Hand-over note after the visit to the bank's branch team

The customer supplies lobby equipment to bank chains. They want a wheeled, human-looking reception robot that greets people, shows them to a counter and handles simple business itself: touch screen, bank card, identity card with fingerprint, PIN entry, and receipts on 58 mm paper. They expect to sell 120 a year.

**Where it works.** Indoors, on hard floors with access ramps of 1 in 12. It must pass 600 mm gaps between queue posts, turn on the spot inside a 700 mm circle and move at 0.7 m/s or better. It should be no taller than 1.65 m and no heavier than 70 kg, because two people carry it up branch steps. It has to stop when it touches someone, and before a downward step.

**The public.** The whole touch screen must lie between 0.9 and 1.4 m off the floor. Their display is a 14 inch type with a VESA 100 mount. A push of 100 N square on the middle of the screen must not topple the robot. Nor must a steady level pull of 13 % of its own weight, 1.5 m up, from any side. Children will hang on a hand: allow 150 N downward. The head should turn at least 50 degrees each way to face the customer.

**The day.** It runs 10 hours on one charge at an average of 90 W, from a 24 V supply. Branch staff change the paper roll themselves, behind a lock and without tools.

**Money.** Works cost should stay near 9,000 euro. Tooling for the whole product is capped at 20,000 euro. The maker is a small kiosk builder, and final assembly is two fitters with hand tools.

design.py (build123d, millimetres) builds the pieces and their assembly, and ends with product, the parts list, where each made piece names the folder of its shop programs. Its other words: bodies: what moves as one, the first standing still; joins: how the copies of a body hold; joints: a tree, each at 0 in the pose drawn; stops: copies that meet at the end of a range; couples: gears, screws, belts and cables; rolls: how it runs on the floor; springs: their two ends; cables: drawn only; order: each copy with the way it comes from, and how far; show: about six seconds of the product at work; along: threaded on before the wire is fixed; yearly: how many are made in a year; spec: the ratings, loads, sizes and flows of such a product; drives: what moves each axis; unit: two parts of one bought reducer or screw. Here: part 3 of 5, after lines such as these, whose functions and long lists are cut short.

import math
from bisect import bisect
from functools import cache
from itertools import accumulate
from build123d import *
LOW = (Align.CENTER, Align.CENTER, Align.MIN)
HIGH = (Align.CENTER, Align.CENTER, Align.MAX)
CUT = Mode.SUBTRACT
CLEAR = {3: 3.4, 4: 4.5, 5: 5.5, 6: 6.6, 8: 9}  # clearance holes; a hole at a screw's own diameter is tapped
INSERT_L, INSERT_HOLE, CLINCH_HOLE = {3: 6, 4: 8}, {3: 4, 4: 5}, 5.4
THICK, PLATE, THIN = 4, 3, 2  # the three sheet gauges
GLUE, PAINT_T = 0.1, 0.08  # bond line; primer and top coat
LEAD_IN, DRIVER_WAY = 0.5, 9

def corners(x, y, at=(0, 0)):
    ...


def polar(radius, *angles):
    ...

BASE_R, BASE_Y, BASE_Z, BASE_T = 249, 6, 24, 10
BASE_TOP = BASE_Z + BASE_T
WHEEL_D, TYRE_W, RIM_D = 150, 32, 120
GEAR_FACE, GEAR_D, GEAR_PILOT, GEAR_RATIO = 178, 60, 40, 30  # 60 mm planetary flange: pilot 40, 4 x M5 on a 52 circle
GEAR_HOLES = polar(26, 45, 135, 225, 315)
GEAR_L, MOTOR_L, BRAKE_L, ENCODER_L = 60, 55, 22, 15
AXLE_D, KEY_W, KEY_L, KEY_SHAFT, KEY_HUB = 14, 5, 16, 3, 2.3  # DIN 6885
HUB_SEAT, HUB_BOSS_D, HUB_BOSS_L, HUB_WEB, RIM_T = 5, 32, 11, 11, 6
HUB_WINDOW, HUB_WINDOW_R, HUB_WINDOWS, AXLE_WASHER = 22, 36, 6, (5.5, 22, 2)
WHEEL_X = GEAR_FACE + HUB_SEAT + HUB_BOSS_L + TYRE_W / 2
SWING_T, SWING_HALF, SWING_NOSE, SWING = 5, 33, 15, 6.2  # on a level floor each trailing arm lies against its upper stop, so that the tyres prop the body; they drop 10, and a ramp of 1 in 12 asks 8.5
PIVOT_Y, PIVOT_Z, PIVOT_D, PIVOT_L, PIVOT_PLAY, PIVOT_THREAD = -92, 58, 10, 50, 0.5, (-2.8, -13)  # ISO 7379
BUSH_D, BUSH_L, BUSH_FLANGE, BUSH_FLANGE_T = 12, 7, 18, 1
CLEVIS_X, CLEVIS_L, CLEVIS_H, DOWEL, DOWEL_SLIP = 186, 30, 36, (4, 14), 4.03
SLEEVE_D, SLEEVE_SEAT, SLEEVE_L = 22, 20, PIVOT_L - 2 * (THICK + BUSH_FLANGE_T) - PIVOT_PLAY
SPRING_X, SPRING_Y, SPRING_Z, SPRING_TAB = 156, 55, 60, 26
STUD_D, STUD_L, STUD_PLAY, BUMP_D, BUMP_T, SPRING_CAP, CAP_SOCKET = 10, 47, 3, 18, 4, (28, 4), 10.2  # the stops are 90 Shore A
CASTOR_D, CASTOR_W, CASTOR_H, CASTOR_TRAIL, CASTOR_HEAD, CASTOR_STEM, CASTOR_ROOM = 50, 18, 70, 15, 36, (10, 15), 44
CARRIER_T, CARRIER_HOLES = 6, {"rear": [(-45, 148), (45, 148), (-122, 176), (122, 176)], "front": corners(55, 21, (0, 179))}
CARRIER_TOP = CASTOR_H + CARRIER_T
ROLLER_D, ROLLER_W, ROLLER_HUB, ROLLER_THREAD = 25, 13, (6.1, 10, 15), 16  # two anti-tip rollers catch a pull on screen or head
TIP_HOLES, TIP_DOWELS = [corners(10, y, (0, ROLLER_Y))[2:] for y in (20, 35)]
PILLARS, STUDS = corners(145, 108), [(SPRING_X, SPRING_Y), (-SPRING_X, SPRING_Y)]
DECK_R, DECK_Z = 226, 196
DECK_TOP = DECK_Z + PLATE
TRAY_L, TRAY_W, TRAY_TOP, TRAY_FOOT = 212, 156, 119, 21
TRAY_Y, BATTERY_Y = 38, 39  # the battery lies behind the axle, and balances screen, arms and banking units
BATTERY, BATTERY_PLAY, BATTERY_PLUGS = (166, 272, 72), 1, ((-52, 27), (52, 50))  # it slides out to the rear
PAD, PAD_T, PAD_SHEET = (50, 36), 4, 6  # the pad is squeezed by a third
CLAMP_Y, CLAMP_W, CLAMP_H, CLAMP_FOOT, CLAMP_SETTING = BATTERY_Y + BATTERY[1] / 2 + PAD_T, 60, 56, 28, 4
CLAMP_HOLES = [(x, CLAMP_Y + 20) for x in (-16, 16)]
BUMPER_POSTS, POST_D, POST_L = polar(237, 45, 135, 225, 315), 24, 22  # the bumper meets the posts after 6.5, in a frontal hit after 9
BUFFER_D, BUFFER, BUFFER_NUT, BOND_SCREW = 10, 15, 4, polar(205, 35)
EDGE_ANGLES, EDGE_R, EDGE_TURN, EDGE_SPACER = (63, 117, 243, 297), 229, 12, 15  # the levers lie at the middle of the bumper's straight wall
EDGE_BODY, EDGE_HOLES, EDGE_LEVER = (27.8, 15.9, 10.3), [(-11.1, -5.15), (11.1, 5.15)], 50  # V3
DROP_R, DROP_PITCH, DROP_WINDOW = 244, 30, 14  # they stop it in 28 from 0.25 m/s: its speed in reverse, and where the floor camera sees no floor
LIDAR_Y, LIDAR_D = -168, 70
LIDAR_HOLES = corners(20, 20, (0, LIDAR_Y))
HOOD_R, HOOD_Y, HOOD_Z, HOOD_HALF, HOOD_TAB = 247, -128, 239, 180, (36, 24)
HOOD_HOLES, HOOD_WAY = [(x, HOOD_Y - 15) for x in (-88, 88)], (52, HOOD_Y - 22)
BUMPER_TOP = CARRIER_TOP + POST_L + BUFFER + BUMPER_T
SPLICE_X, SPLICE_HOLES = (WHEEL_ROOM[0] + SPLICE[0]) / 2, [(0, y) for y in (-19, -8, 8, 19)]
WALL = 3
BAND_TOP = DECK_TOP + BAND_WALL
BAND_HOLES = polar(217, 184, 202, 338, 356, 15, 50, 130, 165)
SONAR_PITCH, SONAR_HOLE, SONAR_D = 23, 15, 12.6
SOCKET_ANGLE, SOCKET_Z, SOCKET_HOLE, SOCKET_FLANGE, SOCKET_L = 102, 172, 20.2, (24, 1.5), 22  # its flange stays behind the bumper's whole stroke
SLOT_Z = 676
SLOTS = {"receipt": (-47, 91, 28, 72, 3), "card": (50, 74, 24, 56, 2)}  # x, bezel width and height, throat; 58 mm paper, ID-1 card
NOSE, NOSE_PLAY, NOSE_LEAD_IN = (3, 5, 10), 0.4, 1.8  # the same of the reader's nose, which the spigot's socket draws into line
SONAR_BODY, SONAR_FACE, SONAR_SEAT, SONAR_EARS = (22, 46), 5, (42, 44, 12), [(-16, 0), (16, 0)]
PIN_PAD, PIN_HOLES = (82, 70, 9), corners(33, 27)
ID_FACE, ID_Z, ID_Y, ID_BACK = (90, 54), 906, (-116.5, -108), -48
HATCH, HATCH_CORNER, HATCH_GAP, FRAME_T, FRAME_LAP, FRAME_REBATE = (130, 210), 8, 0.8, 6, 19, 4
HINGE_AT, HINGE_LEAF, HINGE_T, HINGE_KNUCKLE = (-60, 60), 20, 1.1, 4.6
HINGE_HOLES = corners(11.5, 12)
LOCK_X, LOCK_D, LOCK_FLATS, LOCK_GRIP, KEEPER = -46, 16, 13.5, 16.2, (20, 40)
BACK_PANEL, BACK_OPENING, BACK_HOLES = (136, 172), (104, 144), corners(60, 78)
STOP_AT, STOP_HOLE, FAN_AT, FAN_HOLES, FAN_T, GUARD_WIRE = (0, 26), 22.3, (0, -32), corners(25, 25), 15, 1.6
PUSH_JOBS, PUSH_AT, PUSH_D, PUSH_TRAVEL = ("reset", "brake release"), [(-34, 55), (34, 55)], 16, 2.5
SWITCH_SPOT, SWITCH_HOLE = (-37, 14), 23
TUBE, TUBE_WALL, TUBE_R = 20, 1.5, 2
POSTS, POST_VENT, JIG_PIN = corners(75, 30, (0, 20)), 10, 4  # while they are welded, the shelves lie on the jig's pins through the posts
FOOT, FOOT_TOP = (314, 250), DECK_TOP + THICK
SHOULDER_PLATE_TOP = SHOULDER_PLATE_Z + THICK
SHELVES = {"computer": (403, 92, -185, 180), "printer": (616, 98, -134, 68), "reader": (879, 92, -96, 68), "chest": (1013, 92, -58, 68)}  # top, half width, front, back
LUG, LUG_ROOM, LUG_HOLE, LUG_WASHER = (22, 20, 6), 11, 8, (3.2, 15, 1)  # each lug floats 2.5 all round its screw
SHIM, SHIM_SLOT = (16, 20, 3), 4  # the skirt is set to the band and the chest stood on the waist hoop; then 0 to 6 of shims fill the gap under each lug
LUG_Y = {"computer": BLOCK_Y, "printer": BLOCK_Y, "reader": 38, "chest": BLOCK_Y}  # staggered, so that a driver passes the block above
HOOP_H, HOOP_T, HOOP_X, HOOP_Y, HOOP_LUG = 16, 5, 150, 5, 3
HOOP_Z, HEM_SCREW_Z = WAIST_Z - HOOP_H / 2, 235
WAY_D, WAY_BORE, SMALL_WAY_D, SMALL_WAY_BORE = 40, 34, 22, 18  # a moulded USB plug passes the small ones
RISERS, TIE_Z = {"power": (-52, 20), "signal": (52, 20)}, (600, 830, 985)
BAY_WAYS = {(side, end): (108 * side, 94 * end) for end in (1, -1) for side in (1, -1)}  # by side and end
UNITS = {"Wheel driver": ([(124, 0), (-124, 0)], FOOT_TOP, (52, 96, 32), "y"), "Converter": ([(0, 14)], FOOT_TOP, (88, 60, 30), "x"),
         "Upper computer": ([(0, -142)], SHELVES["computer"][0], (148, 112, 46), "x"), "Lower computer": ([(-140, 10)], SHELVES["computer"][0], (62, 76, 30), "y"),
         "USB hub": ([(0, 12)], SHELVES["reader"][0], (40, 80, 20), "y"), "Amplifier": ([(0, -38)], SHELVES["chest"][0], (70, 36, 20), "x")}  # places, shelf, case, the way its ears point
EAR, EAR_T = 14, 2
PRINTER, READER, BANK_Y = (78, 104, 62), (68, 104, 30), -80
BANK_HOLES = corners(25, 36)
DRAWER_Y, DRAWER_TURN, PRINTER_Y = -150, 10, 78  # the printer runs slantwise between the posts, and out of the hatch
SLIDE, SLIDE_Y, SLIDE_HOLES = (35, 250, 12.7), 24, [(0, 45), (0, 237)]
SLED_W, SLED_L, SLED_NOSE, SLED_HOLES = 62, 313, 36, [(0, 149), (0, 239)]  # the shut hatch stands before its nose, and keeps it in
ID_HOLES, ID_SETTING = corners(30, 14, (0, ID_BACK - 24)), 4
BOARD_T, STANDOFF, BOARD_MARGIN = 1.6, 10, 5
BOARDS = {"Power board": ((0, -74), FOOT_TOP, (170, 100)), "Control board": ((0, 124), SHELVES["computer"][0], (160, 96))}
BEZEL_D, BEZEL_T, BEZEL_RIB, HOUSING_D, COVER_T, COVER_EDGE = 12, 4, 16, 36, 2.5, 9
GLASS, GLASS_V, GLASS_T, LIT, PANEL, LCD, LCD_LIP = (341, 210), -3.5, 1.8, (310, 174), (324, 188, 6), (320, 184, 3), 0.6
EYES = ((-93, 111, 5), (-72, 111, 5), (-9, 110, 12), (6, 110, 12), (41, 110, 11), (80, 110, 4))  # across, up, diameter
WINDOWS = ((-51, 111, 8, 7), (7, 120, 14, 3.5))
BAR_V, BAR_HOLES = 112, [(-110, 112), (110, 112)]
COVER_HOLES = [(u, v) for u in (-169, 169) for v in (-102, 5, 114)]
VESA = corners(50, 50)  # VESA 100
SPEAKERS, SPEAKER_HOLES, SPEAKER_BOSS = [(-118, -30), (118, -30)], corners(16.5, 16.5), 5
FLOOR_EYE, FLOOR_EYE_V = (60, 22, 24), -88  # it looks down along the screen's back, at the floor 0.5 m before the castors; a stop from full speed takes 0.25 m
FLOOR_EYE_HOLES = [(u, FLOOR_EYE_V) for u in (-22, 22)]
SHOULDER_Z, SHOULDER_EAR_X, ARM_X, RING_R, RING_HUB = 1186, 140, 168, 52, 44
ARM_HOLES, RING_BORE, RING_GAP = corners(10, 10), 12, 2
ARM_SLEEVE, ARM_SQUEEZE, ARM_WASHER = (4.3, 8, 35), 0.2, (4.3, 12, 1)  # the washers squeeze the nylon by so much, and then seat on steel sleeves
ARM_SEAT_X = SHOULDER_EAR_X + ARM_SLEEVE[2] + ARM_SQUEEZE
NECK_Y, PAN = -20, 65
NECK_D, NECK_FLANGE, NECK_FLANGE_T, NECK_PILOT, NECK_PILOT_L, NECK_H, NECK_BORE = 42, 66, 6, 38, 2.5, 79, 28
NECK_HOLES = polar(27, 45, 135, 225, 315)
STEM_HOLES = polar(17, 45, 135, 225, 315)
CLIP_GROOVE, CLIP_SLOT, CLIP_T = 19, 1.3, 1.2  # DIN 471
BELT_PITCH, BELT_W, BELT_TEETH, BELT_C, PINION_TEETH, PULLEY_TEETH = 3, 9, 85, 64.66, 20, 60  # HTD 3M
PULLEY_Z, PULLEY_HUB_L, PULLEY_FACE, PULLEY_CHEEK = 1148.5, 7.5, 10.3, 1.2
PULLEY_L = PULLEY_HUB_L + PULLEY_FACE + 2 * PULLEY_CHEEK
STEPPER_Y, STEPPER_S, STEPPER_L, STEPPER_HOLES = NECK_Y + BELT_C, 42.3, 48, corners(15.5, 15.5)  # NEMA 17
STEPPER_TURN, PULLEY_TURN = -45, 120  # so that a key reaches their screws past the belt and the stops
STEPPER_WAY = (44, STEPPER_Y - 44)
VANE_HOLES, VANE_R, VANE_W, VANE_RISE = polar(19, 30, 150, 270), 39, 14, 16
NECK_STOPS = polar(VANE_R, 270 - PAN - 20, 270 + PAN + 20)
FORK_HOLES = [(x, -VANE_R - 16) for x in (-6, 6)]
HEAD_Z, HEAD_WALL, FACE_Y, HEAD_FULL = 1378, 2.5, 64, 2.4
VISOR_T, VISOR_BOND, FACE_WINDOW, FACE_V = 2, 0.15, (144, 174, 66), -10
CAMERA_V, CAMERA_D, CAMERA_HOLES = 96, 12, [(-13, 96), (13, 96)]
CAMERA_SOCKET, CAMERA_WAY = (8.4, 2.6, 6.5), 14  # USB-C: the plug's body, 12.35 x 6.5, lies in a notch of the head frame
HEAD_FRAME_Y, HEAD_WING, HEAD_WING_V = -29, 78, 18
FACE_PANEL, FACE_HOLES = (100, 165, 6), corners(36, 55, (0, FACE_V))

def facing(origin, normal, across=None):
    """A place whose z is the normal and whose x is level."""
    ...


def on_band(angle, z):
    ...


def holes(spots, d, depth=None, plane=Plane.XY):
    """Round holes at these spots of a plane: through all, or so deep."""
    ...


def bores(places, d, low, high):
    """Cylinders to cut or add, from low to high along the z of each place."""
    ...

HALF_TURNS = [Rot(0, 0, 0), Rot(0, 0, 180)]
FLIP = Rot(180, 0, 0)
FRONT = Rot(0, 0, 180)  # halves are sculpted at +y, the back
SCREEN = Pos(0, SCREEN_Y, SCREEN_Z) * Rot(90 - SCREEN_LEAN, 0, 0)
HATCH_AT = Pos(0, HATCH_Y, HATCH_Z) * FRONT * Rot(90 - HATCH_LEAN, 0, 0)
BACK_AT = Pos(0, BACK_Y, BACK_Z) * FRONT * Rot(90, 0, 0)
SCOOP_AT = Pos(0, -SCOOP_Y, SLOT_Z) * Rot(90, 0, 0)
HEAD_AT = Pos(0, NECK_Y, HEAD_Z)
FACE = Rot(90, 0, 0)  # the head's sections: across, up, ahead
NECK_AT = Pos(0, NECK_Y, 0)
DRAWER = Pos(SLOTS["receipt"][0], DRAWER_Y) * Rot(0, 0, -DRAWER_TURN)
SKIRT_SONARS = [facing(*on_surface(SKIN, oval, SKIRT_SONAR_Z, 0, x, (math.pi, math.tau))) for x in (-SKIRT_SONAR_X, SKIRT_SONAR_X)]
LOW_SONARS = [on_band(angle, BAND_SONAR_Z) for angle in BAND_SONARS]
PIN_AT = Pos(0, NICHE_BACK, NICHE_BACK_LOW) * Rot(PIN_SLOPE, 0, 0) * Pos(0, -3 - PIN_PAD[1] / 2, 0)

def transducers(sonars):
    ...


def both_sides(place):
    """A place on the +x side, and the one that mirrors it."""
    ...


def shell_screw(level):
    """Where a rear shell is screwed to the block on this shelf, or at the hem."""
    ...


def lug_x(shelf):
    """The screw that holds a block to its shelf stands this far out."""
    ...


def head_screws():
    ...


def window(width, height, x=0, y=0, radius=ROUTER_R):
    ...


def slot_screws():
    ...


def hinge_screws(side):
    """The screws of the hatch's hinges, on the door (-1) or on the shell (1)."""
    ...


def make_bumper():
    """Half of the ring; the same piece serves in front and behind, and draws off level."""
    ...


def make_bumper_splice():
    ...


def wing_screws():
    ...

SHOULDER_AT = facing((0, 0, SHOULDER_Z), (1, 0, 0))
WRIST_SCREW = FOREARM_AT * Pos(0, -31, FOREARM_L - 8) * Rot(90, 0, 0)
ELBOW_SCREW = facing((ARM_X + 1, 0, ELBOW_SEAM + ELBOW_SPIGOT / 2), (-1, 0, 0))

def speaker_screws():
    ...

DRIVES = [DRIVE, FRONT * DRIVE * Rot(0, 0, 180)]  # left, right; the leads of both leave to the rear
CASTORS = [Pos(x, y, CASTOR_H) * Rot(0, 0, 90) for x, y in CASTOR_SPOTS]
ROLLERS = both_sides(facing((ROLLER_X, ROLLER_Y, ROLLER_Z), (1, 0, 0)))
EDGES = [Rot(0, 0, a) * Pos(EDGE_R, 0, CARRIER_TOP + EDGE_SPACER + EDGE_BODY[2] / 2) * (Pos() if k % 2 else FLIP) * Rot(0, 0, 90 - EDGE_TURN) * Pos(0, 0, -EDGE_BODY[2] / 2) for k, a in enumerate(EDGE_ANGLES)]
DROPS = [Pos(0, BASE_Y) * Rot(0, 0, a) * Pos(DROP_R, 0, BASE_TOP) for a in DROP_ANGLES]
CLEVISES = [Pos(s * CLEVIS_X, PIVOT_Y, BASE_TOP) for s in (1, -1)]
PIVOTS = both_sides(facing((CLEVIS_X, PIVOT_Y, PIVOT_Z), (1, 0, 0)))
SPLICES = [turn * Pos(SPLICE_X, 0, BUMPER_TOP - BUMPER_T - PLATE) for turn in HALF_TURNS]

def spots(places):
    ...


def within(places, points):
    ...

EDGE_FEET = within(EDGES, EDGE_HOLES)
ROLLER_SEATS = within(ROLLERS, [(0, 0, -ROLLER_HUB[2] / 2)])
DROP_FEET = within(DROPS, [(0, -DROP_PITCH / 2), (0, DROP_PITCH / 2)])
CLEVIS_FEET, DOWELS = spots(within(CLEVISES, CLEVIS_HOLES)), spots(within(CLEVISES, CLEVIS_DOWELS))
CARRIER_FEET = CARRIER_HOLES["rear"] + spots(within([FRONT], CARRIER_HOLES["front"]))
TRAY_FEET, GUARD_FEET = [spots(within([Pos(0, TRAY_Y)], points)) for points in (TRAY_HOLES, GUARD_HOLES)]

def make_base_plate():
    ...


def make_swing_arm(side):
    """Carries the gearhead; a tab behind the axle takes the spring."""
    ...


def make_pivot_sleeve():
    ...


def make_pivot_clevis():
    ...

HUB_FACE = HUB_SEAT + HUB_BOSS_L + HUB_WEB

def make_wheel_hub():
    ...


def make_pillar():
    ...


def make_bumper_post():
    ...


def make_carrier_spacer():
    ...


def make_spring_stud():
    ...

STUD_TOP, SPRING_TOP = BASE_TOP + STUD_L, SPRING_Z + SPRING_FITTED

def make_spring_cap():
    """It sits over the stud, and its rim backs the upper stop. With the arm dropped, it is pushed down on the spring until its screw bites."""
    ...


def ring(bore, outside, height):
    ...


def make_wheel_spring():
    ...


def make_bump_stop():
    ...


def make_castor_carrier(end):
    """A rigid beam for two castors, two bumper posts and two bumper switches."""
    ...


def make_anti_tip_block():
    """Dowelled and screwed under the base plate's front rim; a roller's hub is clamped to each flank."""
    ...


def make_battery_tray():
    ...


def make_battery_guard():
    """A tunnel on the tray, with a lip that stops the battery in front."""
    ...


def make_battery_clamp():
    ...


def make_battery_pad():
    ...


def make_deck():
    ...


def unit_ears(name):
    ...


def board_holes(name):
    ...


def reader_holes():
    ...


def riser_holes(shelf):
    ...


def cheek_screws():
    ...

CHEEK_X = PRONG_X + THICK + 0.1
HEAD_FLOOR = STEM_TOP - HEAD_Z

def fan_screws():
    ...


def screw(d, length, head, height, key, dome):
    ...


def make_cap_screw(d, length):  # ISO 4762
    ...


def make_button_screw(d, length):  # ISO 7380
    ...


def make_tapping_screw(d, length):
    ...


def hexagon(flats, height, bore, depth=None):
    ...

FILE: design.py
def make_nut(d):  # ISO 10511
    flats, height, collar, overall = {3: (5.5, 2.4, 5.2, 4), 8: (13, 6.8, 12.2, 9.2)}[d]
    with BuildPart() as nut:
        add(hexagon(flats, height, d))
        Cylinder(collar / 2, overall, align=LOW)
        chamfer(nut.edges().group_by(Axis.Z)[-1], 0.11 * d)
        Hole(d / 2)
    return nut.part


def make_insert(d):
    with BuildPart() as insert:
        Cylinder(INSERT_HOLE[d] / 2, INSERT_L[d], align=HIGH)
        Hole(d / 2)
    return insert.part


def make_clinch_nut():
    with BuildPart() as nut:
        Cylinder(3.95, 2, align=LOW)
        Cylinder(CLINCH_HOLE / 2, 0.9, align=HIGH)
        Hole(2)
    return nut.part


def make_standoff():
    with BuildPart() as standoff:
        add(hexagon(5.5, STANDOFF, 3, 7))
        Cylinder(1.5, 6, align=HIGH)
    return standoff.part


def make_dowel(d, length):  # ISO 2338, m6
    with BuildPart() as pin:
        Cylinder(d / 2, length, align=LOW)
        chamfer(pin.edges().filter_by(GeomType.CIRCLE), d / 10)
    return pin.part


def make_shim_pack():
    with BuildPart() as pack:
        with BuildSketch():
            RectangleRounded(*SHIM[:2], 2)
            with Locations((0, -SHIM[1] / 2)):
                SlotCenterToCenter(SHIM[1], SHIM_SLOT, rotation=90, mode=CUT)
        extrude(amount=SHIM[2])  # its leaves are drawn as one
    return pack.part

def make_pivot_screw():
    """The end of its shoulder lies on z = 0."""
    with BuildPart() as piece:
        add(Pos(0, 0, PIVOT_L) * screw(9.4, 2, 16, 7, 5, 0.09))
        Cylinder(PIVOT_D / 2, PIVOT_L - 2, align=LOW)
        chamfer(piece.edges().group_by(Axis.Z)[0], 0.3)
        add(bores([Pos()], 6.25, PIVOT_THREAD[0], 0) + bores([Pos()], 8, *PIVOT_THREAD[::-1]))
        chamfer(piece.edges().group_by(Axis.Z)[0], 0.75)
    return piece.part


def make_pivot_bush():
    with BuildPart() as bush:
        Cylinder(BUSH_D / 2, BUSH_L - BUSH_FLANGE_T, align=HIGH)
        chamfer(bush.edges().group_by(Axis.Z)[0], LEAD_IN)
        Cylinder(BUSH_FLANGE / 2, BUSH_FLANGE_T, align=LOW)
        Hole(PIVOT_D / 2 + 0.02)
    return bush.part


def make_key():
    with BuildPart() as key:
        with BuildSketch():
            SlotOverall(KEY_L, KEY_W)
        extrude(amount=KEY_W)
    return key.part


def make_circlip(groove):
    with BuildPart() as clip:
        with BuildSketch():
            with Locations((0, 0.5)):
                Circle(groove / 2 + 2.1)
            with Locations((0, -groove / 2 - 1)):
                Rectangle(11.6, 5)
            Circle(groove / 2, mode=CUT)
            Rectangle(3.6, groove, align=(Align.CENTER, Align.MAX), mode=CUT)
            with Locations((-3.8, -groove / 2 - 1.5), (3.8, -groove / 2 - 1.5)):
                Circle(1, mode=CUT)
        extrude(amount=CLIP_T)
    return clip.part


def loop(big, small, apart):
    """The outline round two circles, the big one at the origin and the small one along y."""
    s = (big - small) / apart
    c = math.sqrt(1 - s * s)
    with BuildSketch() as outline:
        with BuildLine():
            ThreePointArc((-big * c, big * s), (0, -big), (big * c, big * s))
            Line((big * c, big * s), (small * c, apart + small * s))
            ThreePointArc((small * c, apart + small * s), (0, apart + small), (-small * c, apart + small * s))
            Line((-small * c, apart + small * s), (-big * c, big * s))
        make_face()
    return outline.sketch


def make_cable_tie():
    """Drawn shut round a bundle and the corners of a post."""
    bundle, post, apart, strap = WAY_BORE / 2 - 1, (TUBE / 2 - TUBE_R) * math.sqrt(2) + TUBE_R, math.dist(RISERS["signal"], POSTS[-1]), 1.3
    with BuildPart() as tie:
        extrude(loop(bundle + strap, post + strap, apart), amount=2.4, both=True)
        with Locations((0, -bundle - 3)):
            Box(7, 6, 8)
        extrude(loop(bundle, post, apart), amount=5, both=True, mode=CUT)
    return tie.part


def make_cable_bush(hole, bore):
    with BuildPart() as bush:
        Cylinder(hole / 2 + 2, 1.5, align=LOW)
        Cylinder(hole / 2, 6, align=HIGH)
        Hole(bore / 2)
    return bush.part


def make_buffer():
    with BuildPart() as buffer:
        Cylinder(BUFFER_D / 2, BUFFER, align=LOW)
        Cylinder(2, 10, align=HIGH)
        holes([(0, 0)], 4, BUFFER_NUT, Plane.XY.offset(BUFFER))
    return buffer.part


# Bought drive: planetary gearhead, brushless motor, brake and encoder, with the flange's face on z = 0
MOTOR_END = -GEAR_L - MOTOR_L
KEY_Z = HUB_SEAT + 11


def make_gearhead():
    with BuildPart() as case:
        Cylinder(GEAR_D / 2, GEAR_L, align=HIGH)
        Cylinder(GEAR_PILOT / 2, 3, align=LOW)
        Hole(17.1 / 2)
        holes([(0, 0)], 44, GEAR_L - 22, Plane(Pos(0, 0, -GEAR_L) * FLIP))
        holes(GEAR_HOLES, 5, 10)
    return case.part


def make_gearhead_output():
    with BuildPart() as shaft:
        add(bores([Pos()], AXLE_D - 0.02, 0, HUB_FACE - 0.5) + bores([Pos()], 17, -23, HUB_SEAT) + bores([Pos()], 42, -56, -22.1))
        chamfer(shaft.edges().group_by(Axis.Z)[-1], LEAD_IN)
        holes([(0, 0)], 5, 12.5, Plane.XY.offset(HUB_FACE - 0.5))
        add(bores([Pos()], 8.2, -56, -38) + bores([Pos(*p) for p in polar(13, 0, 120, 240)], 15, -52, -28), mode=CUT)  # sun and planets lie here
        with BuildSketch(Plane.YZ.offset(AXLE_D / 2 - KEY_SHAFT)):
            with Locations((0, KEY_Z)):
                SlotOverall(KEY_L, KEY_W, rotation=90)
        extrude(amount=KEY_W, mode=CUT)
    return shaft.part


MOTOR_PLUG, ENCODER_PLUG = (GEAR_D / 2 + 8, 0, -GEAR_L - 22), (29, 0, MOTOR_END - BRAKE_L - ENCODER_L / 2)
BRAKE_D = 56
BRAKE_LEAD = (BRAKE_D / 2, 0, MOTOR_END - BRAKE_L / 2)


def make_wheel_stator():
    with BuildPart() as case:
        with Locations((0, 0, -GEAR_L)):
            Cylinder(GEAR_D / 2, MOTOR_L, align=HIGH)
        with Locations(MOTOR_PLUG):
            Box(11, 16, 18, align=(Align.MAX, Align.CENTER, Align.CENTER))
        Hole(4.05)
        add(bores([Pos()], 31, MOTOR_END + 7, -GEAR_L - 7), mode=CUT)
    return case.part


def make_wheel_rotor():
    with BuildPart() as rotor:
        add(bores([Pos()], 8, MOTOR_END - BRAKE_L - 8, -39) + bores([Pos()], 30, MOTOR_END + 7.2, -GEAR_L - 7.2))
    return rotor.part


def make_wheel_encoder():
    with BuildPart() as cap:
        Cylinder(25, ENCODER_L, align=HIGH)
        with Locations((ENCODER_PLUG[0], 0, -ENCODER_L / 2)):
            Box(8, 14, 10, align=(Align.MAX, Align.CENTER, Align.CENTER))
        holes([(0, 0)], 30, 10)
    return cap.part


def make_tyre():
    with BuildPart() as tyre:
        Cylinder(WHEEL_D / 2, TYRE_W)
        fillet(tyre.edges().filter_by(GeomType.CIRCLE), 6)
        Hole(RIM_D / 2 + GLUE)
        with Locations((0, 0, -5), (0, 0, 5)):
            Torus(WHEEL_D / 2, 1.5, mode=CUT)
    return tyre.part


# Bought castor, hanging under z = 0 and trailing to +x
CASTOR_AXLE = Pos(CASTOR_TRAIL, 0, CASTOR_D / 2 - CASTOR_H) * Rot(90, 0, 0)


def make_castor_head():
    with BuildPart() as head:
        Cylinder(CASTOR_HEAD / 2, 4, align=HIGH)
        fillet(head.edges().group_by(Axis.Z)[-1], 2)
        Cylinder(CASTOR_STEM[0] / 2, CASTOR_STEM[1], align=LOW)
        chamfer(head.edges().group_by(Axis.Z)[-1], 1)
        add(bores([Pos()], 12, -8, -1) + bores([Pos()], 17, -8.4, -6.4))  # king pin
    return head.part


def make_castor_fork():
    with BuildPart() as fork:
        with BuildSketch(Plane.XY.offset(-4.2)):
            Circle(CASTOR_HEAD / 2)
            Rectangle(0.7 * CASTOR_HEAD, 26)
        extrude(amount=-THIN)
        with BuildSketch(Plane.XZ.offset(-12), Plane.XZ.offset(12)):
            with Locations((0, -5.2)):
                Rectangle(0.7 * CASTOR_HEAD, THIN)
            with Locations((CASTOR_TRAIL, CASTOR_D / 2 - CASTOR_H)):
                Circle(7.8)
            make_hull()
        extrude(amount=THIN / 2, both=True)
        Hole(6.1)
        add(bores([CASTOR_AXLE], 6, -11, 11) + bores([CASTOR_AXLE], 10.2, 11, 15.4) + bores([CASTOR_AXLE], 10.2, -15.4, -11))
    return fork.part


def make_castor_wheel():
    with BuildPart() as wheel, Locations(CASTOR_AXLE):
        Cylinder(CASTOR_D / 2, CASTOR_W)
        fillet(wheel.edges().filter_by(GeomType.CIRCLE), 3.6)
        Cylinder(18.5, CASTOR_W, mode=CUT)
        Cylinder(18.5, CASTOR_W / 2)
        Cylinder(6.9, 21.6)
        Hole(3.1)
    return wheel.part


# Bought guide roller, about the middle of its axle
def make_roller_hub():
    bore, outside, length = ROLLER_HUB
    with BuildPart() as hub:
        Cylinder(outside / 2, length)
        Hole(bore / 2)
    return hub.part


def make_anti_tip_roller():
    with BuildPart() as roller:
        Cylinder(ROLLER_D / 2, ROLLER_W)
        fillet(roller.edges().filter_by(GeomType.CIRCLE), 1.5)
        Hole(ROLLER_HUB[1] / 2 + 0.05)  # its two ball bearings are left off
    return roller.part


# Bought telescopic slide, lying flat and drawn shut; it opens to +y
RAIL_W, RAIL_T, RAIL_COLLAR, BALL_D, BALL_Z = (SLIDE[0], 28, 21), 1, 3, 3.2, 7.6


def ball_rows(k, d):
    """The two rows of balls between rail k and the next, as bars."""
    return bores([Pos(s * (RAIL_W[k] + RAIL_W[k + 1] - 2 * RAIL_T) / 4, SLIDE_Y, BALL_Z) * Rot(-90, 0, 0) for s in (-1, 1)], d, 0, SLIDE[1])


def make_slide_rail(k):
    """0 is the fixed rail, 1 the middle one, 2 the inner one."""
    low, high, web = ((0, 11, RAIL_T), (3.4, 11.3, RAIL_T), (5.2, SLIDE[2], -RAIL_T))[k]
    with BuildPart() as rail:
        with Locations((0, SLIDE_Y + SLIDE[1] / 2, low)):
            Box(RAIL_W[k], SLIDE[1], high - low, align=LOW)
            with Locations((0, 0, web)):
                Box(RAIL_W[k] - 2 * RAIL_T, SLIDE[1], high - low, align=LOW, mode=CUT)
        if k == 1:
            add(ball_rows(0, BALL_D) + ball_rows(1, BALL_D))
        else:
            add(ball_rows(k // 2, BALL_D + 0.1), mode=CUT)
            collars = [Pos(*p, high - RAIL_COLLAR) for p in SLED_HOLES] if k else [Pos(*p) for p in SLIDE_HOLES]
            add(bores(collars, 7, 0, RAIL_COLLAR))
            add(bores(collars, 4, 0, RAIL_COLLAR), mode=CUT)
    return rail.part


# Bought neck drive
def make_stepper():
    with BuildPart() as motor:
        Box(STEPPER_S, STEPPER_S, STEPPER_L, align=HIGH)
        chamfer(motor.edges().filter_by(Axis.Z), 4.5)
        Cylinder(11, 2, align=LOW)
        with Locations((STEPPER_S / 2, 0, 6 - STEPPER_L)):
            Box(10, 16, 8)  # socket
        add(bores([Pos()], 5.2, -8, 3) + bores([Pos()], 22.6, 8 - STEPPER_L, -8), mode=CUT)
        holes(STEPPER_HOLES, 3, 4.5)
    return motor.part


def make_stepper_rotor():
    with BuildPart() as rotor:
        add(bores([Pos()], 5, -9, 24) + bores([Pos()], 22, 8.2 - STEPPER_L, -8.2))
        with Locations((2, 0, 4.5)):
            Box(2, 5, 20, align=(Align.MIN, Align.CENTER, Align.MIN), mode=CUT)
    return rotor.part


def pitch_r(teeth):
    return teeth * BELT_PITCH / math.tau


def make_pulley(teeth, bore, hub, set_screw):
    tip = pitch_r(teeth) - 0.38
    with BuildPart() as pulley:
        with BuildSketch():
            Circle(tip)
            with PolarLocations(tip, teeth):
                SlotOverall(2.56, 1.9, mode=CUT)
        extrude(amount=PULLEY_FACE)
        add(bores([Pos()], 2 * tip + 4.5, -PULLEY_CHEEK, 0) + bores([Pos()], 2 * tip + 4.5, PULLEY_FACE, PULLEY_FACE + PULLEY_CHEEK) + bores([Pos()], hub, -PULLEY_CHEEK - PULLEY_HUB_L, 0))
        Hole(bore / 2)
        add(bores([SET_SCREW_AT], set_screw, 0, hub), mode=CUT)
        if teeth == PULLEY_TEETH:
            holes([(x, -y) for x, y in VANE_HOLES], 3, 8, Plane.XY.offset(PULLEY_FACE + PULLEY_CHEEK))
    return pulley.part


SET_SCREW_AT = Pos(0, 0, -PULLEY_CHEEK - PULLEY_HUB_L / 2) * Rot(0, 90, 0)
TEETH_Z = PULLEY_Z - PULLEY_HUB_L - PULLEY_CHEEK


def make_set_screw(d, length):
    with BuildPart() as piece:
        Cylinder(d / 2, length, align=HIGH)
        with BuildSketch():
            RegularPolygon(d / 4, 6, major_radius=False)
        extrude(amount=-0.4 * length, mode=CUT)
    return piece.part


def belt_loop(offset):
    return loop(pitch_r(PULLEY_TEETH) + offset, pitch_r(PINION_TEETH) + offset, BELT_C)


def make_belt():
    with BuildPart() as belt:
        extrude(belt_loop(0.8), amount=BELT_W / 2, both=True)
        extrude(belt_loop(-0.38), amount=BELT_W / 2, both=True, mode=CUT)  # its teeth are left off
    return belt.part


def make_home_sensor():
    with BuildPart() as fork:
        with Locations((0, -VANE_R - 7)):
            Box(18, 26, 3, align=HIGH)
        with Locations((0, -VANE_R - 4.5), (0, -VANE_R + 4.5)):
            Box(7, 3.5, 11, align=HIGH)
        holes(FORK_HOLES, CLEAR[3])
    return fork.part


# Bought electrics
def make_battery():
    with BuildPart() as pack:
        Box(*BATTERY, align=LOW)
        fillet(pack.edges(), 4)
        with Locations(*[(x, BATTERY[1] / 2, z) for x, z in BATTERY_PLUGS]):
            Box(28, 12, 18)  # fused outlet and charging inlet
    return pack.part


def make_unit(name):
    """A boxed unit with two mounting ears, cooling ribs and a row of sockets on top."""
    _, _, (length, width, height), way = UNITS[name]
    with BuildPart() as unit:
        Box(length, width, height, align=LOW)
        fillet(unit.edges().filter_by(Axis.Z), 3)
        Box(*((length + 2 * EAR, 18) if way == "x" else (18, width + 2 * EAR)), EAR_T, align=LOW)
        holes([(x - UNITS[name][0][0][0], y - UNITS[name][0][0][1]) for x, y in unit_ears(name)[:2]], CLEAR[3])
        with Locations(*[(x, y, height) for x, y in SOCKETS[name].values()]):
            Box(10, 10, 2 * SOCKET_DEPTH, mode=CUT)
        if height > 25:
            with Locations((-length / 2, 0, height / 2), (length / 2, 0, height / 2)), GridLocations(0, 6, 1, int(width / 6) - 2):
                Box(4, 3, height - 8, mode=CUT)
    return unit.part


SOCKET_DEPTH = 4
SOCKETS = {"Wheel driver": {"supply": (0, -34), "signal": (0, -12), "encoder": (0, 12), "motor": (0, 34)}, "Converter": {"in and out": (-20, -14)},
           "Upper computer": {"supply": (-42, 36), "network": (-24, 36), "audio": (-6, 36), "hub": (12, 36), "screen": (30, 36), "face": (48, 36)},
           "Lower computer": {"supply": (16, -22), "network": (-16, -22), "scanner": (16, 22), "board": (-16, 22), "floor": (-16, 0)},
           "USB hub": {"host": (9, -10), "camera": (9, 26), "pin": (9, 8), "card": (9, -28), "identity": (-9, -28), "printer": (-9, -10), "supply": (-9, 26)},
           "Amplifier": {"supply": (-24, 8), "audio": (24, 8), "speakers": (0, 4)}}


def make_lidar():
    with BuildPart() as lidar:
        Cylinder(LIDAR_D / 2, 15, align=LOW)
        Cylinder(LIDAR_D / 2 - 3, 36, align=LOW)
        fillet(lidar.edges().group_by(Axis.Z)[-1], 4)
        holes([(x, y - LIDAR_Y) for x, y in LIDAR_HOLES], 3, 6, Plane(FLIP))
    return lidar.part


def make_edge_switch():
    """Its lever, at -y, swings 6 at the tip and switches after 3.5."""
    _, height, thickness = EDGE_BODY
    with BuildPart() as switch:
        Box(*EDGE_BODY, align=LOW)
        with Locations(Pos(-11.5, -height / 2, thickness / 2) * Rot(0, 0, -7)):
            Box(3, 2.4, thickness)
            with Locations((EDGE_LEVER / 2, -0.9)):
                Box(EDGE_LEVER, 0.5, 4.4)
        with Locations((17, -4.5, thickness / 2), (17, 1.5, thickness / 2), Pos(-9, 11, thickness / 2) * Rot(0, 0, 90)):
            Box(9, 0.5, 4.8)  # terminals
        holes(EDGE_HOLES, 3.1)
    return switch.part


def make_drop_sensor():
    with BuildPart() as sensor:
        Box(12, DROP_PITCH + 9, 2, align=LOW)
        Box(16, 20, 14, align=LOW)
        Cylinder(5, 3, align=HIGH)
        holes([(0, -DROP_PITCH / 2), (0, DROP_PITCH / 2)], CLEAR[3])
    return sensor.part


SONAR_BACK = 17


def make_sonar():
    with BuildPart() as sonar:
        extrude(Pos(0, 0, -SONAR_FACE) * window(*SONAR_BODY), amount=SONAR_FACE - SONAR_BACK)
        extrude(Pos(0, 0, -SONAR_SEAT[2]) * window(SONAR_SEAT[0], 12), amount=-EAR_T)
        holes(SONAR_EARS, 2.8)
        add(bores(transducers([Pos()]), SONAR_D, -6, 0.5))
        add(bores(transducers([Pos()]), SONAR_D - 3, 0, 1), mode=CUT)
    return sonar.part


def make_sonar_sleeve():
    with BuildPart() as sleeve:
        Cylinder(SONAR_HOLE / 2 + 0.1, 5, align=HIGH)
        Cylinder(SONAR_HOLE / 2 + 0.6, 0.6, align=LOW)
        Hole(SONAR_D / 2 - 0.1)
    return sleeve.part


BANK_TOP = SHELVES["printer"][0]
PRINTER_Z, READER_Z = BANK_TOP + SLIDE[2] + PLATE, BANK_TOP + BUFFER


def make_printer():
    with BuildPart() as printer:
        Box(*PRINTER, align=LOW)
        chamfer(printer.edges().filter_by(Axis.X).group_by(Axis.Z)[-1].sort_by(Axis.Y)[0], 12)
        with Locations((0, -PRINTER[1] / 2, SLOT_Z - PRINTER_Z)):
            Box(64, 10, 8)
            Box(60, 20, 2, mode=CUT)
        with Locations((0, 14, 34)):
            Box(62, 63, PRINTER[2], align=LOW, mode=CUT)
            Cylinder(31.5, 62, rotation=(0, 90, 0), mode=CUT)
            Cylinder(30, 62, rotation=(0, 90, 0))  # 58 mm roll between its cheeks
        holes(BANK_HOLES, 4, 8, Plane(FLIP))
    return printer.part


def make_card_reader():
    """It floats on rubber buffers, so that its nose follows the bezel."""
    with BuildPart() as reader:
        with Locations((0, 0, SLOT_Z - READER_Z)):
            Box(*READER)
        with GridLocations(50, 0, 2, 1):
            Box(12, 88, SLOT_Z - READER_Z, align=LOW)
        with Locations((0, -READER[1] / 2, SLOT_Z - READER_Z)):
            Box(SLOTS["card"][3] + NOSE[0], 2 * NOSE[2], NOSE[1])
            Box(55, 160, 1.6, mode=CUT)  # ID-1 card, 53.98 wide
        mouth = reader.faces().sort_by(Axis.Y)[0].inner_wires()[0]
        chamfer(mouth.edges(), 1)
        holes(BANK_HOLES, 4, 12, Plane(FLIP))
    return reader.part


ID_LEAN = math.degrees(math.atan2(ID_Y[1] - ID_Y[0], ID_FACE[1]))
ID_AT = Pos(0, sum(ID_Y) / 2, ID_Z) * Rot(90 - ID_LEAN, 0, 0)
FINGER_WELL = (30, 0, 22, 44)


def make_id_module():
    low = ID_Z - ID_FACE[1] / 2
    with BuildPart() as module:
        extrude(Plane.XZ.offset(-ID_BACK) * window(*ID_FACE, 0, ID_Z), amount=80, dir=(0, -1, 0))
        split(bisect_by=Plane(ID_AT), keep=Keep.BOTTOM)
        extrude(ID_AT * window(*FINGER_WELL[2:], *FINGER_WELL[:2], 2), amount=-10, mode=CUT)
        extrude(ID_AT * Pos(0, 0, -10) * window(FINGER_WELL[2] + 4, FINGER_WELL[3], *FINGER_WELL[:2], 2), amount=-2, mode=CUT)
        extrude(ID_AT * window(44, 32, -16, 0), amount=-0.4, mode=CUT)  # the card is held here
        holes([(x, -y) for x, y in ID_HOLES], 4, 8, Plane(Pos(0, 0, low) * FLIP))
    return module.part


def make_finger_sensor():
    _, _, width, height = FINGER_WELL
    with BuildPart() as sensor:
        with BuildSketch(Plane.YZ):
            Polygon((-height / 2, -10), (height / 2, -10), (height / 2, -1), (2, -8), (-10, -5), (-height / 2 + 2, 0), (-height / 2, 0), align=None)
        extrude(amount=width / 2, both=True)
        extrude(window(width, height, radius=2), amount=-10, mode=Mode.INTERSECT)
        extrude(Pos(0, 0, -10) * window(width + 4, height, radius=2), amount=-2)  # flange
    return sensor.part


def make_pin_pad():
    with BuildPart() as pad:
        extrude(window(*PIN_PAD[:2], radius=2), amount=-PIN_PAD[2])
        with BuildSketch():
            with GridLocations(19, 16, 4, 4):
                RectangleRounded(15, 12, 2)
        extrude(amount=1.5)
        holes(PIN_HOLES, 3, 6, Plane(Pos(0, 0, -PIN_PAD[2]) * FLIP))
    return pad.part


DISPLAY_BACK = -24


def make_display():
    """The touch display's black frame, with the room for its panel, its back and its VESA bosses."""
    with BuildPart() as display:
        extrude(window(*GLASS, 0, GLASS_V, 4), amount=-GLASS_T)
        extrude(Pos(0, 0, -GLASS_T) * window(*PANEL[:2]), amount=-PANEL[2])
        extrude(Pos(0, 0, -PANEL[2]) * window(150, 124), amount=DISPLAY_BACK + PANEL[2])
        add(bores([Pos(*p) for p in VESA], 12, COVER_T - HOUSING_D, DISPLAY_BACK + 1))
        Box(*LIT, 2 * GLASS_T, mode=CUT)
        with Locations((0, 0, -LCD_LIP)):
            Box(LCD[0] + 2, LCD[1] + 2, LCD[2], align=HIGH, mode=CUT)
        holes(VESA, 4, 10, Plane(Pos(0, 0, COVER_T - HOUSING_D) * FLIP))
    return display.part


def make_display_panel():
    with BuildPart() as panel:
        Box(*LCD, align=HIGH)
    return panel.part


def make_sensor_bar():
    with BuildPart() as bar:
        with Locations((0, BAR_V + 1, -BEZEL_T - 4)):
            Box(232, 18, 1.6, align=HIGH)
        for u, v, d in EYES:
            add(bores([Pos(u, v)], d - 0.6, -BEZEL_T - 4.5, -0.4))
        for u, v, width, height in WINDOWS:
            extrude(Pos(0, 0, -0.6) * window(width - 0.6, height - 0.6, u, v, 1), amount=-BEZEL_T - 4)
        holes(BAR_HOLES, 2.6)
    return bar.part


def make_speaker():
    with BuildPart() as speaker:
        extrude(window(40, 40), amount=1.5)
        with Locations((0, 0, 1.5)):
            Cone(17, 14, 7, align=LOW)
        Cylinder(15, 17, align=LOW)
        Cone(16, 6, 5, align=LOW, mode=CUT)
        holes(SPEAKER_HOLES, 2.8)
    return speaker.part


FACE_STAND = 12


def make_face_display():
    with BuildPart() as display:
        with Locations((0, FACE_V, FACE_STAND)):
            Box(*FACE_PANEL, align=LOW)
            Box(56, 86, FACE_STAND - 3, align=HIGH)
        add(bores([Pos(*p) for p in FACE_HOLES], 7, 0, FACE_STAND + 1))
        add(bores([Pos(*p) for p in FACE_HOLES], 3, 0, 8), mode=CUT)
    return display.part


def make_camera():
    reach = FACE_Y + HEAD_FRAME_Y - THICK
    with BuildPart() as camera:
        Box(32, 14, 8, align=LOW)
        Cylinder(CAMERA_D / 2, reach + 0.5, align=LOW)
        holes([(0, 0)], CAMERA_D - 4, 1, Plane.XY.offset(reach + 0.5))
        holes([(x, 0) for x, _ in CAMERA_HOLES], 3, 6, Plane(FLIP))
        with BuildSketch():
            SlotOverall(*CAMERA_SOCKET[:2])
        extrude(amount=CAMERA_SOCKET[2], mode=CUT)
    return camera.part


def make_floor_camera():
    with BuildPart() as camera:
        with Locations((0, FLOOR_EYE_V)):
            Box(*FLOOR_EYE, align=HIGH)
        fillet(camera.edges().filter_by(Axis.Y), 4)
        add(bores([Pos(u, FLOOR_EYE_V - FLOOR_EYE[1] / 2, -FLOOR_EYE[2] / 2) * FACE for u in (-12, 12)], 12, -1, 0), mode=CUT)  # lens and lamp
        holes(FLOOR_EYE_HOLES, 3, 7)
    return camera.part


def make_board(name):
    at, _, size = BOARDS[name]
    with BuildPart() as board:
        extrude(window(*size), amount=BOARD_T)
        holes([(x - at[0], y - at[1]) for x, y in board_holes(name)], 3.2)
    return board.part


# Bought panel fittings, with the panel's face on z = 0
def make_stop_head():
    with BuildPart() as head:
        with Locations((0, 0, 20)):
            Cylinder(20, 19, align=LOW)
        fillet(head.edges().group_by(Axis.Z)[-1], 9)
        add(bores([Pos()], 18, 5, 21))
    return head.part


def make_stop_body():
    with BuildPart() as body:
        add(bores([Pos()], 29.5, 0, 11) + bores([Pos()], 22, -13, 0))
        add(bores([Pos()], 18.3, 5, 12), mode=CUT)
    return body.part


def make_stop_contacts():
    with BuildPart() as block:
        Box(29.5, 29.5, 6, align=HIGH)
        Box(20, 38, 34, align=HIGH)
    return block.part


def make_push_body():
    with BuildPart() as body:
        Cylinder(9, 2, align=LOW)
        chamfer(body.edges().group_by(Axis.Z)[-1], 0.8)
        add(bores([Pos()], PUSH_D, -15, 0) + bores([Pos()], PUSH_D - 2, -26, 0))
        with GridLocations(4, 0, 3, 1):
            Box(0.5, 2.8, 33, align=HIGH)  # terminals
        add(bores([Pos()], 12.2, -3, 2), mode=CUT)
    return body.part


def make_push_cap():
    with BuildPart() as cap:
        add(bores([Pos()], 12, -0.5, 2.3))
    return cap.part


def make_push_nut():
    with BuildPart() as nut:
        add(Pos(0, 0, -THIN - 3) * hexagon(18, 3, PUSH_D))
    return nut.part


def make_fan():
    with BuildPart() as fan:
        extrude(window(60, 60, radius=4), amount=-FAN_T)
        Hole(28.5)
        with PolarLocations(0, 3):
            Box(29, 3, 2.4, align=(Align.MIN, Align.CENTER, Align.MAX))
        Cylinder(14.5, 14, align=HIGH)
        with PolarLocations(20, 7), Locations(Pos(0, 0, -8.5) * Rot(35, 0, 0)):
            Box(14, 13, 1)
        holes(FAN_HOLES, 4.3)
    return fan.part


def make_fan_guard():
    with BuildPart() as guard:
        with BuildSketch():
            for radius in (28, 21, 14, 7):
                Circle(radius + GUARD_WIRE / 2)
                Circle(radius - GUARD_WIRE / 2, mode=CUT)
            with PolarLocations(20, 4, 45):
                Rectangle(26, GUARD_WIRE)
            with Locations(*FAN_HOLES):
                Circle(3.7)
                Circle(2.1, mode=CUT)
        extrude(amount=-GUARD_WIRE)
    return guard.part


def make_charge_socket():
    """It goes in from outside, and its nut lies inside the band; the plug latches in its well."""
    with BuildPart() as socket:
        Cylinder(SOCKET_FLANGE[0] / 2, SOCKET_FLANGE[1], align=LOW)
        chamfer(socket.edges().group_by(Axis.Z)[-1], LEAD_IN)
        Cylinder(10, SOCKET_L, align=HIGH)
        add(bores([Pos()], 17, -14, SOCKET_FLANGE[1]), mode=CUT)
        add(bores([Pos(*p) for p in polar(5.5, 45, 135, 225, 315)], 2, -15, -5))
    return socket.part


def make_main_switch():
    with BuildPart() as switch:
        add(bores([Pos()], SWITCH_HOLE - 0.2, -21, 0) + bores([Pos()], SWITCH_HOLE + 3, 0, 2))
        with Locations(Pos(0, 0, 2.5) * Rot(12, 0, 0)):
            Cylinder(9, 4)
        with BuildSketch(Plane.YZ):
            Polygon(*[(s * (SWITCH_HOLE / 2 + out), z) for s, order in ((1, 1), (-1, -1)) for out, z in ((0.5, -THIN - 0.03), (-0.2, -12))[::order]], align=None)  # sprung wings
        extrude(amount=2, both=True)
    return switch.part


def make_hinge_leaf(side):
    axis = Pos(0, 0, HINGE_KNUCKLE / 2) * FACE
    with BuildPart() as leaf:
        with Locations((side * (HINGE_LEAF + HINGE_KNUCKLE / 2 + 0.2) / 2, 0)):
            Box(HINGE_LEAF - HINGE_KNUCKLE / 2 - 0.2, 40, HINGE_T, align=LOW)
        for low, high in ((-20, -6.7), (6.7, 20)) if side > 0 else ((-6.6, 6.6),):
            add(bores([axis], HINGE_KNUCKLE, low, high))
            with Locations((side * 2, (low + high) / 2)):
                Box(3, high - low, HINGE_T, align=LOW)
        add(bores([axis], 2.4 if side > 0 else 2.5, -20, 20), mode=Mode.ADD if side > 0 else CUT)
        holes([p for p in HINGE_HOLES if p[0] * side > 0], 3.3)
    return leaf.part


def make_lock_barrel():
    with BuildPart() as barrel:
        Cylinder(LOCK_D / 2, LOCK_GRIP - 0.2, align=HIGH)
        Box(LOCK_D + 2, LOCK_FLATS, 40, mode=Mode.INTERSECT)
        Cylinder(9.5, 2, align=LOW)
        Hole(5.6)
    return barrel.part


def make_lock_plug():
    with BuildPart() as plug:
        add(bores([Pos()], 11.1, -LOCK_GRIP, 2.1) + bores([Pos()], 13, 2.1, 3))
        Box(7, 7, LOCK_GRIP + 2, align=HIGH)
        Box(1.6, 6.5, 14, mode=CUT)
    return plug.part


def make_lock_cam():
    with BuildPart() as cam:
        with BuildSketch():
            with Locations((-11, 0)):
                SlotOverall(38, 13)
            Rectangle(7, 7, mode=CUT)
        extrude(amount=-2)
    return cam.part


# Where the copies stand
def at(points, z, turn=Pos()):
    return [Pos(x, y, z) * turn for x, y in points]


def on(place, points, z, turn=Pos()):
    return [place * p for p in at(points, z, turn)]


def sunk(places, depth):
    return within(places, [(0, 0, -depth)])


def unit_places(name):
    return at(*UNITS[name][:2])


def board_place(name):
    return at([BOARDS[name][0]], BOARDS[name][1] + STANDOFF)[0]


NECK_TOP = NECK_AT * Pos(0, 0, SHOULDER_PLATE_TOP)
STEPPER_AT, PINION_AT = [Pos(0, STEPPER_Y, z) * Rot(0, 0, STEPPER_TURN) * FLIP for z in (SHOULDER_PLATE_TOP, TEETH_Z)]
PULLEY_AT = Pos(0, NECK_Y, TEETH_Z) * Rot(0, 0, PULLEY_TURN) * FLIP
VANE_AT = NECK_AT * Pos(0, 0, PULLEY_Z - PULLEY_L - PLATE)
FACE_AT = HEAD_AT * Pos(0, HEAD_FRAME_Y - THICK, 0) * FACE
HINGES = on(HATCH_AT, [(HATCH[0] / 2, v) for v in HINGE_AT], 0)
LOCK_AT = HATCH_AT * Pos(LOCK_X, 0)
STOP_BUTTON = BACK_AT * Pos(*STOP_AT, THIN)
PUSH_BUTTONS = on(BACK_AT, PUSH_AT, THIN)
SLIDE_AT, SLED_AT, PRINTER_AT = DRAWER * Pos(0, 0, BANK_TOP), DRAWER * Pos(0, 0, PRINTER_Z - PLATE), DRAWER * Pos(0, PRINTER_Y, PRINTER_Z)
CHARGE_AT, SWITCH_AT = on_band(SOCKET_ANGLE, SOCKET_Z), BACK_AT * Pos(*SWITCH_SPOT, THIN)
SONARS = LOW_SONARS + SKIRT_SONARS
SHOULDERS = [turn * SHOULDER_AT for turn in HALF_TURNS]
SHELL_SCREWS = [place for level in (*SHELVES, "hem") for place in both_sides(shell_screw(level))]
HEAD_SCREWS = [both_sides(place)[side] for side in (0, 1) for place in head_screws()]
WING_SCREWS = [HEAD_AT * wing_screws()[k] for k in (1, 3, 0, 2)]
BUSHES = at(BAY_WAYS.values(), FOOT_TOP) + [place for name, shelf in SHELVES.items() for place in at(riser_holes(name), shelf[0])]
SMALL_BUSHES = [Pos(*STEPPER_WAY, SHOULDER_PLATE_TOP), Pos(*HOOD_WAY, HOOD_Z + THIN / 2)]
TIES = [Pos(*riser, z) * Rot(0, 0, math.degrees(math.atan2(riser[0] - post[0], post[1] - riser[1])))
        for k, post in enumerate(POSTS[2:]) for z, riser in zip(TIE_Z, [riser_holes(shelf)[k] for shelf in ("printer", "reader", "chest")])]
ARM_SLEEVES, ARM_WASHERS = [within(SHOULDERS, [(x, y, out) for x, y in ARM_HOLES]) for out in (SHOULDER_EAR_X, ARM_SEAT_X)]
LUG_SEATS = [Pos(s * lug_x(shelf), LUG_Y[shelf], SHELVES[shelf][0]) for shelf in SHELVES for s in (1, -1)]
LUG_WASHERS = sunk(LUG_SEATS, -SHIM[2] - LUG[2])
BOND = WALL + GLUE
CAP, BUTTON, TAPPING = "ISO4762", "ISO7380", "TAPPING"
SCREWS = {  # standard, diameter, length, places
    "Gearhead screw": (CAP, 5, 12, within(DRIVES, [(x, y, SWING_T) for x, y in GEAR_HOLES])),
    "Axle screw": (CAP, 5, 12, sunk(DRIVES, -HUB_FACE - AXLE_WASHER[2])),
    "Clevis screw": (BUTTON, 5, 16, at(CLEVIS_FEET, BASE_Z, FLIP)),
    "Stud screw": (BUTTON, 5, 20, at(STUDS, BASE_Z, FLIP)),

    "Spring screw": (CAP, 5, 45, at(STUDS, SPRING_TOP + SPRING_CAP[1])),
    "Tray screw": (CAP, 5, 8, at(TRAY_FEET, BASE_TOP + THIN)),
    "Guard screw": (BUTTON, 4, 8, at(GUARD_FEET, TRAY_TOP + THIN)),
    "Clamp screw": (BUTTON, 4, 8, at(CLAMP_HOLES, DECK_TOP)),
    "Pillar screw": (BUTTON, 6, 20, at(PILLARS, BASE_Z, FLIP)),
    "Post screw": (CAP, 4, 16, at(BUMPER_POSTS, CASTOR_H, FLIP)),
    "Sensor screw": (CAP, 3, 6, sunk(DROP_FEET, -2)),
    "Switch screw": (CAP, 3, 30, at(spots(EDGE_FEET), CARRIER_TOP + EDGE_SPACER + EDGE_BODY[2])),
    "Bonding screw": (CAP, 5, 8, at(BOND_SCREW, BASE_TOP)),
    "Hood screw": (BUTTON, 4, 8, at(HOOD_HOLES, DECK_TOP + THIN)),
    "Carrier screw": (CAP, 6, 50, at(CARRIER_FEET, CARRIER_TOP)),
    "Anti-tip screw": (CAP, 6, 20, at(TIP_HOLES, BASE_TOP)),
    "Roller screw": (CAP, 6, 25, sunk(ROLLER_SEATS, -ROLLER_HUB[2])),
    "Bumper screw": (BUTTON, 4, 5, at(BUMPER_POSTS, BUMPER_TOP)),
    "Scanner screw": (CAP, 3, 8, at(LIDAR_HOLES, DECK_Z, FLIP)),
    "Splice screw": (BUTTON, 3, 5, at(spots(within(SPLICES, SPLICE_HOLES)), BUMPER_TOP)),
    "Sonar screw": (TAPPING, 2.2, 6.5, [place for sonar in SONARS for place in on(sonar, SONAR_EARS, -SONAR_SEAT[2] - EAR_T, FLIP)]),
    "Band screw": (BUTTON, 4, 8, at(BAND_HOLES, BAND_TOP + PAINT_T)),  # these bear on the paint, and are drawn off the wall by so much
    "Frame screw": (CAP, 6, 20, at(PILLARS, FOOT_TOP)),
    "Unit screw": (CAP, 3, 6, [place for name, unit in UNITS.items() for place in at(unit_ears(name), unit[1] + EAR_T)]),
    "Board screw": (CAP, 3, 6, [place for name, board in BOARDS.items() for place in at(board_holes(name), board[1] + STANDOFF + BOARD_T)]),
    "Bank unit screw": (CAP, 4, 10, on(PRINTER_AT, BANK_HOLES, -PLATE, FLIP) + at(ID_HOLES, SHELVES["reader"][0] - PLATE, FLIP)),
    "Reader screw": (BUTTON, 4, 6, at(reader_holes(), BANK_TOP - PLATE, FLIP)),
    "Slide screw": (BUTTON, 4, 6, on(SLIDE_AT, SLIDE_HOLES, -PLATE, FLIP)),
    "Sled screw": (BUTTON, 4, 6, on(SLED_AT, SLED_HOLES, PLATE)),
    "Housing screw": (CAP, 4, 10, on(NECK_TOP, NECK_HOLES, NECK_FLANGE_T)),
    "Stop screw": (CAP, 4, 10, on(NECK_TOP, NECK_STOPS, 0)),
    "Fork screw": (CAP, 3, 6, on(NECK_TOP, FORK_HOLES, -THICK - 3, FLIP)),
    "Stepper screw": (CAP, 3, 8, on(STEPPER_AT, STEPPER_HOLES, THICK)),
    "Vane screw": (CAP, 3, 8, on(VANE_AT, VANE_HOLES, 0, FLIP)),
    "Block screw": (CAP, 3, 16, sunk(LUG_WASHERS, -LUG_WASHER[2])),
    "Hoop screw": (TAPPING, 2.9, 9.5, at(corners(HOOP_X, HOOP_Y), HOOP_Z + HOOP_LUG)),
    "Shell screw": (BUTTON, 4, 10, SHELL_SCREWS),
    "Slot screw": (TAPPING, 2.2, 9.5, on(SCOOP_AT, slot_screws(), -WALL, FLIP)),
    "PIN pad screw": (CAP, 3, 8, on(PIN_AT, PIN_HOLES, -PIN_PAD[2] - WALL, FLIP)),
    "Bar screw": (TAPPING, 2.2, 6.5, on(SCREEN, BAR_HOLES, -BEZEL_T - 5.6, FLIP)),
    "Speaker screw": (TAPPING, 2.2, 6.5, on(SCREEN, speaker_screws(), COVER_T - HOUSING_D + SPEAKER_BOSS + 1.5)),
    "Floor camera screw": (CAP, 3, 8, on(SCREEN, FLOOR_EYE_HOLES, COVER_T - HOUSING_D)),
    "Cover screw": (TAPPING, 2.9, 9.5, on(SCREEN, COVER_HOLES, -BEZEL_D - 3, FLIP)),
    "VESA screw": (CAP, 4, 12, on(SCREEN, VESA, -HOUSING_D - PLATE, FLIP)),
    "Cheek screw": (BUTTON, 4, 8, [facing(p.position + Vector(s * (CHEEK_X + PLATE), 0, 0), (s, 0, 0)) for s in (1, -1) for p in cheek_screws()]),
    "Hinge screw": (BUTTON, 3, 10, on(HATCH_AT, hinge_screws(1), HINGE_T)),
    "Hatch screw": (BUTTON, 3, 10, on(HATCH_AT, hinge_screws(-1), HINGE_T)),
    "Panel screw": (BUTTON, 3, 10, on(BACK_AT, BACK_HOLES, THIN)),
    "Fan screw": (BUTTON, 3, 25, on(BACK_AT, fan_screws(), THIN)),
    "Arm screw": (CAP, 4, 40, sunk(ARM_WASHERS, -ARM_WASHER[2])),
    "Elbow screw": (TAPPING, 2.9, 9.5, both_sides(ELBOW_SCREW)),
    "Wrist screw": (TAPPING, 2.9, 9.5, both_sides(WRIST_SCREW)),
    "Head frame screw": (CAP, 4, 10, on(HEAD_AT, STEM_HOLES, HEAD_FLOOR + THICK)),
    "Face screw": (CAP, 3, 8, on(FACE_AT, FACE_HOLES + CAMERA_HOLES, -THICK, FLIP)),
    "Wing screw": (CAP, 3, 10, WING_SCREWS),
    "Head screw": (BUTTON, 3, 8, sunk([HEAD_AT * place for place in HEAD_SCREWS], -PAINT_T))}  # drawn off the wall by the paint


def screws(name):
    standard, d, length, places = SCREWS[name]
    piece = {CAP: make_cap_screw, BUTTON: make_button_screw, TAPPING: make_tapping_screw}[standard](d, length)
    return [place * piece for place in places]


def copies(piece, places):
    return [place * piece for place in places]


if __name__ == "__main__":
    assembly = Compound(children=[
        Pos(0, 0, BASE_Z) * make_base_plate(),  # Base plate-1
        *copies(make_dowel(*DOWEL), at(DOWELS, BASE_Z)),  # Clevis dowel
        *copies(make_pivot_clevis(), CLEVISES),  # Pivot clevis
        Pos() * make_swing_arm(1),  # Left swing arm-1
        Pos() * make_swing_arm(-1),  # Right swing arm-1
        *copies(make_pivot_sleeve(), sunk(PIVOTS, SLEEVE_L / 2)),  # Pivot sleeve
        *copies(make_pivot_bush(), [pivot * end * Pos(0, 0, SLEEVE_L / 2) for pivot in PIVOTS for end in (Pos(), FLIP)]),  # Pivot bush
        *copies(make_pivot_screw(), [pivot * Pos(0, 0, PIVOT_L / 2) * FLIP for pivot in PIVOTS]),  # Pivot screw
        *copies(make_nut(8), sunk(PIVOTS, -PIVOT_L / 2)),  # Pivot nut
        *copies(make_gearhead(), DRIVES),  # Gearhead
        *copies(make_gearhead_output(), DRIVES),  # Gearhead output
        *copies(make_wheel_stator(), DRIVES),  # Wheel motor stator
        *copies(make_wheel_rotor(), DRIVES),  # Wheel motor rotor
        *copies(ring(8.2, BRAKE_D, BRAKE_L), sunk(DRIVES, BRAKE_L - MOTOR_END)),  # Wheel brake
        *copies(make_wheel_encoder(), sunk(DRIVES, BRAKE_L - MOTOR_END)),  # Wheel encoder
        *copies(make_key(), [drive * Pos(AXLE_D / 2 - KEY_SHAFT, 0, KEY_Z) * Rot(0, 90, 0) for drive in DRIVES]),  # Wheel key
        *copies(make_wheel_hub(), DRIVES),  # Wheel hub
        *copies(make_tyre(), sunk(DRIVES, GEAR_FACE - WHEEL_X)),  # Tyre
        *copies(ring(*AXLE_WASHER), sunk(DRIVES, -HUB_FACE)),  # Axle washer
        Pos(0, TRAY_Y, BASE_TOP) * make_battery_tray(),  # Battery tray-1
        Pos(0, BATTERY_Y, TRAY_TOP) * make_battery(),  # Battery-1
        Pos(0, TRAY_Y, TRAY_TOP) * make_battery_guard(),  # Battery guard-1
        Pos(0, CLAMP_Y, DECK_Z) * make_battery_clamp(),  # Battery clamp-1
        Pos(0, CLAMP_Y, DECK_Z - CLAMP_H + PAD[1] / 2 + 5) * FACE * make_battery_pad(),  # Battery pad-1
        *copies(make_pillar(), at(PILLARS, BASE_TOP)),  # Pillar
        *copies(make_spring_stud(), at(STUDS, BASE_TOP)),  # Spring stud
        *copies(make_bumper_post(), at(BUMPER_POSTS, CARRIER_TOP)),  # Bumper post
        *copies(make_buffer(), at(BUMPER_POSTS, CARRIER_TOP + POST_L)),  # Bumper buffer
        *copies(make_edge_switch(), EDGES),  # Bumper switch
        *copies(ring(3.2, 6, EDGE_SPACER), at(spots(EDGE_FEET), CARRIER_TOP)),  # Switch spacer
        *copies(make_drop_sensor(), DROPS),  # Drop sensor
        Pos(0, 0, CASTOR_H) * FRONT * make_castor_carrier("front"),  # Castor carrier-1
        Pos(0, 0, CASTOR_H) * make_castor_carrier("rear"),  # Rear castor carrier-1
        *copies(make_carrier_spacer(), at(CARRIER_FEET, BASE_TOP)),  # Carrier spacer
        *copies(make_wheel_spring(), at(STUDS, SPRING_Z)),  # Wheel spring
        *copies(make_spring_cap(), at(STUDS, SPRING_TOP)),  # Spring cap
        *copies(make_bump_stop(), at(STUDS, BASE_TOP) + at(STUDS, SPRING_Z)),  # Bump stop
        *copies(make_castor_head(), CASTORS),  # Castor head
        *copies(make_castor_fork(), CASTORS),  # Castor fork
        *copies(make_castor_wheel(), CASTORS),  # Castor wheel
        *copies(hexagon(16, 5, CASTOR_STEM[0]), sunk(CASTORS, -CARRIER_T)),  # Castor nut
        *copies(make_dowel(*DOWEL), at(TIP_DOWELS, BASE_TOP, FLIP)),  # Anti-tip dowel
        Pos() * make_anti_tip_block(),  # Anti-tip block-1
        *copies(make_roller_hub(), ROLLERS),  # Roller hub
        *copies(make_anti_tip_roller(), ROLLERS),  # Anti-tip roller
        *copies(make_bumper(), HALF_TURNS),  # Bumper
        *copies(make_bumper_splice(), SPLICES),  # Bumper splice
        Pos(0, 0, DECK_Z) * make_deck(),  # Deck-1
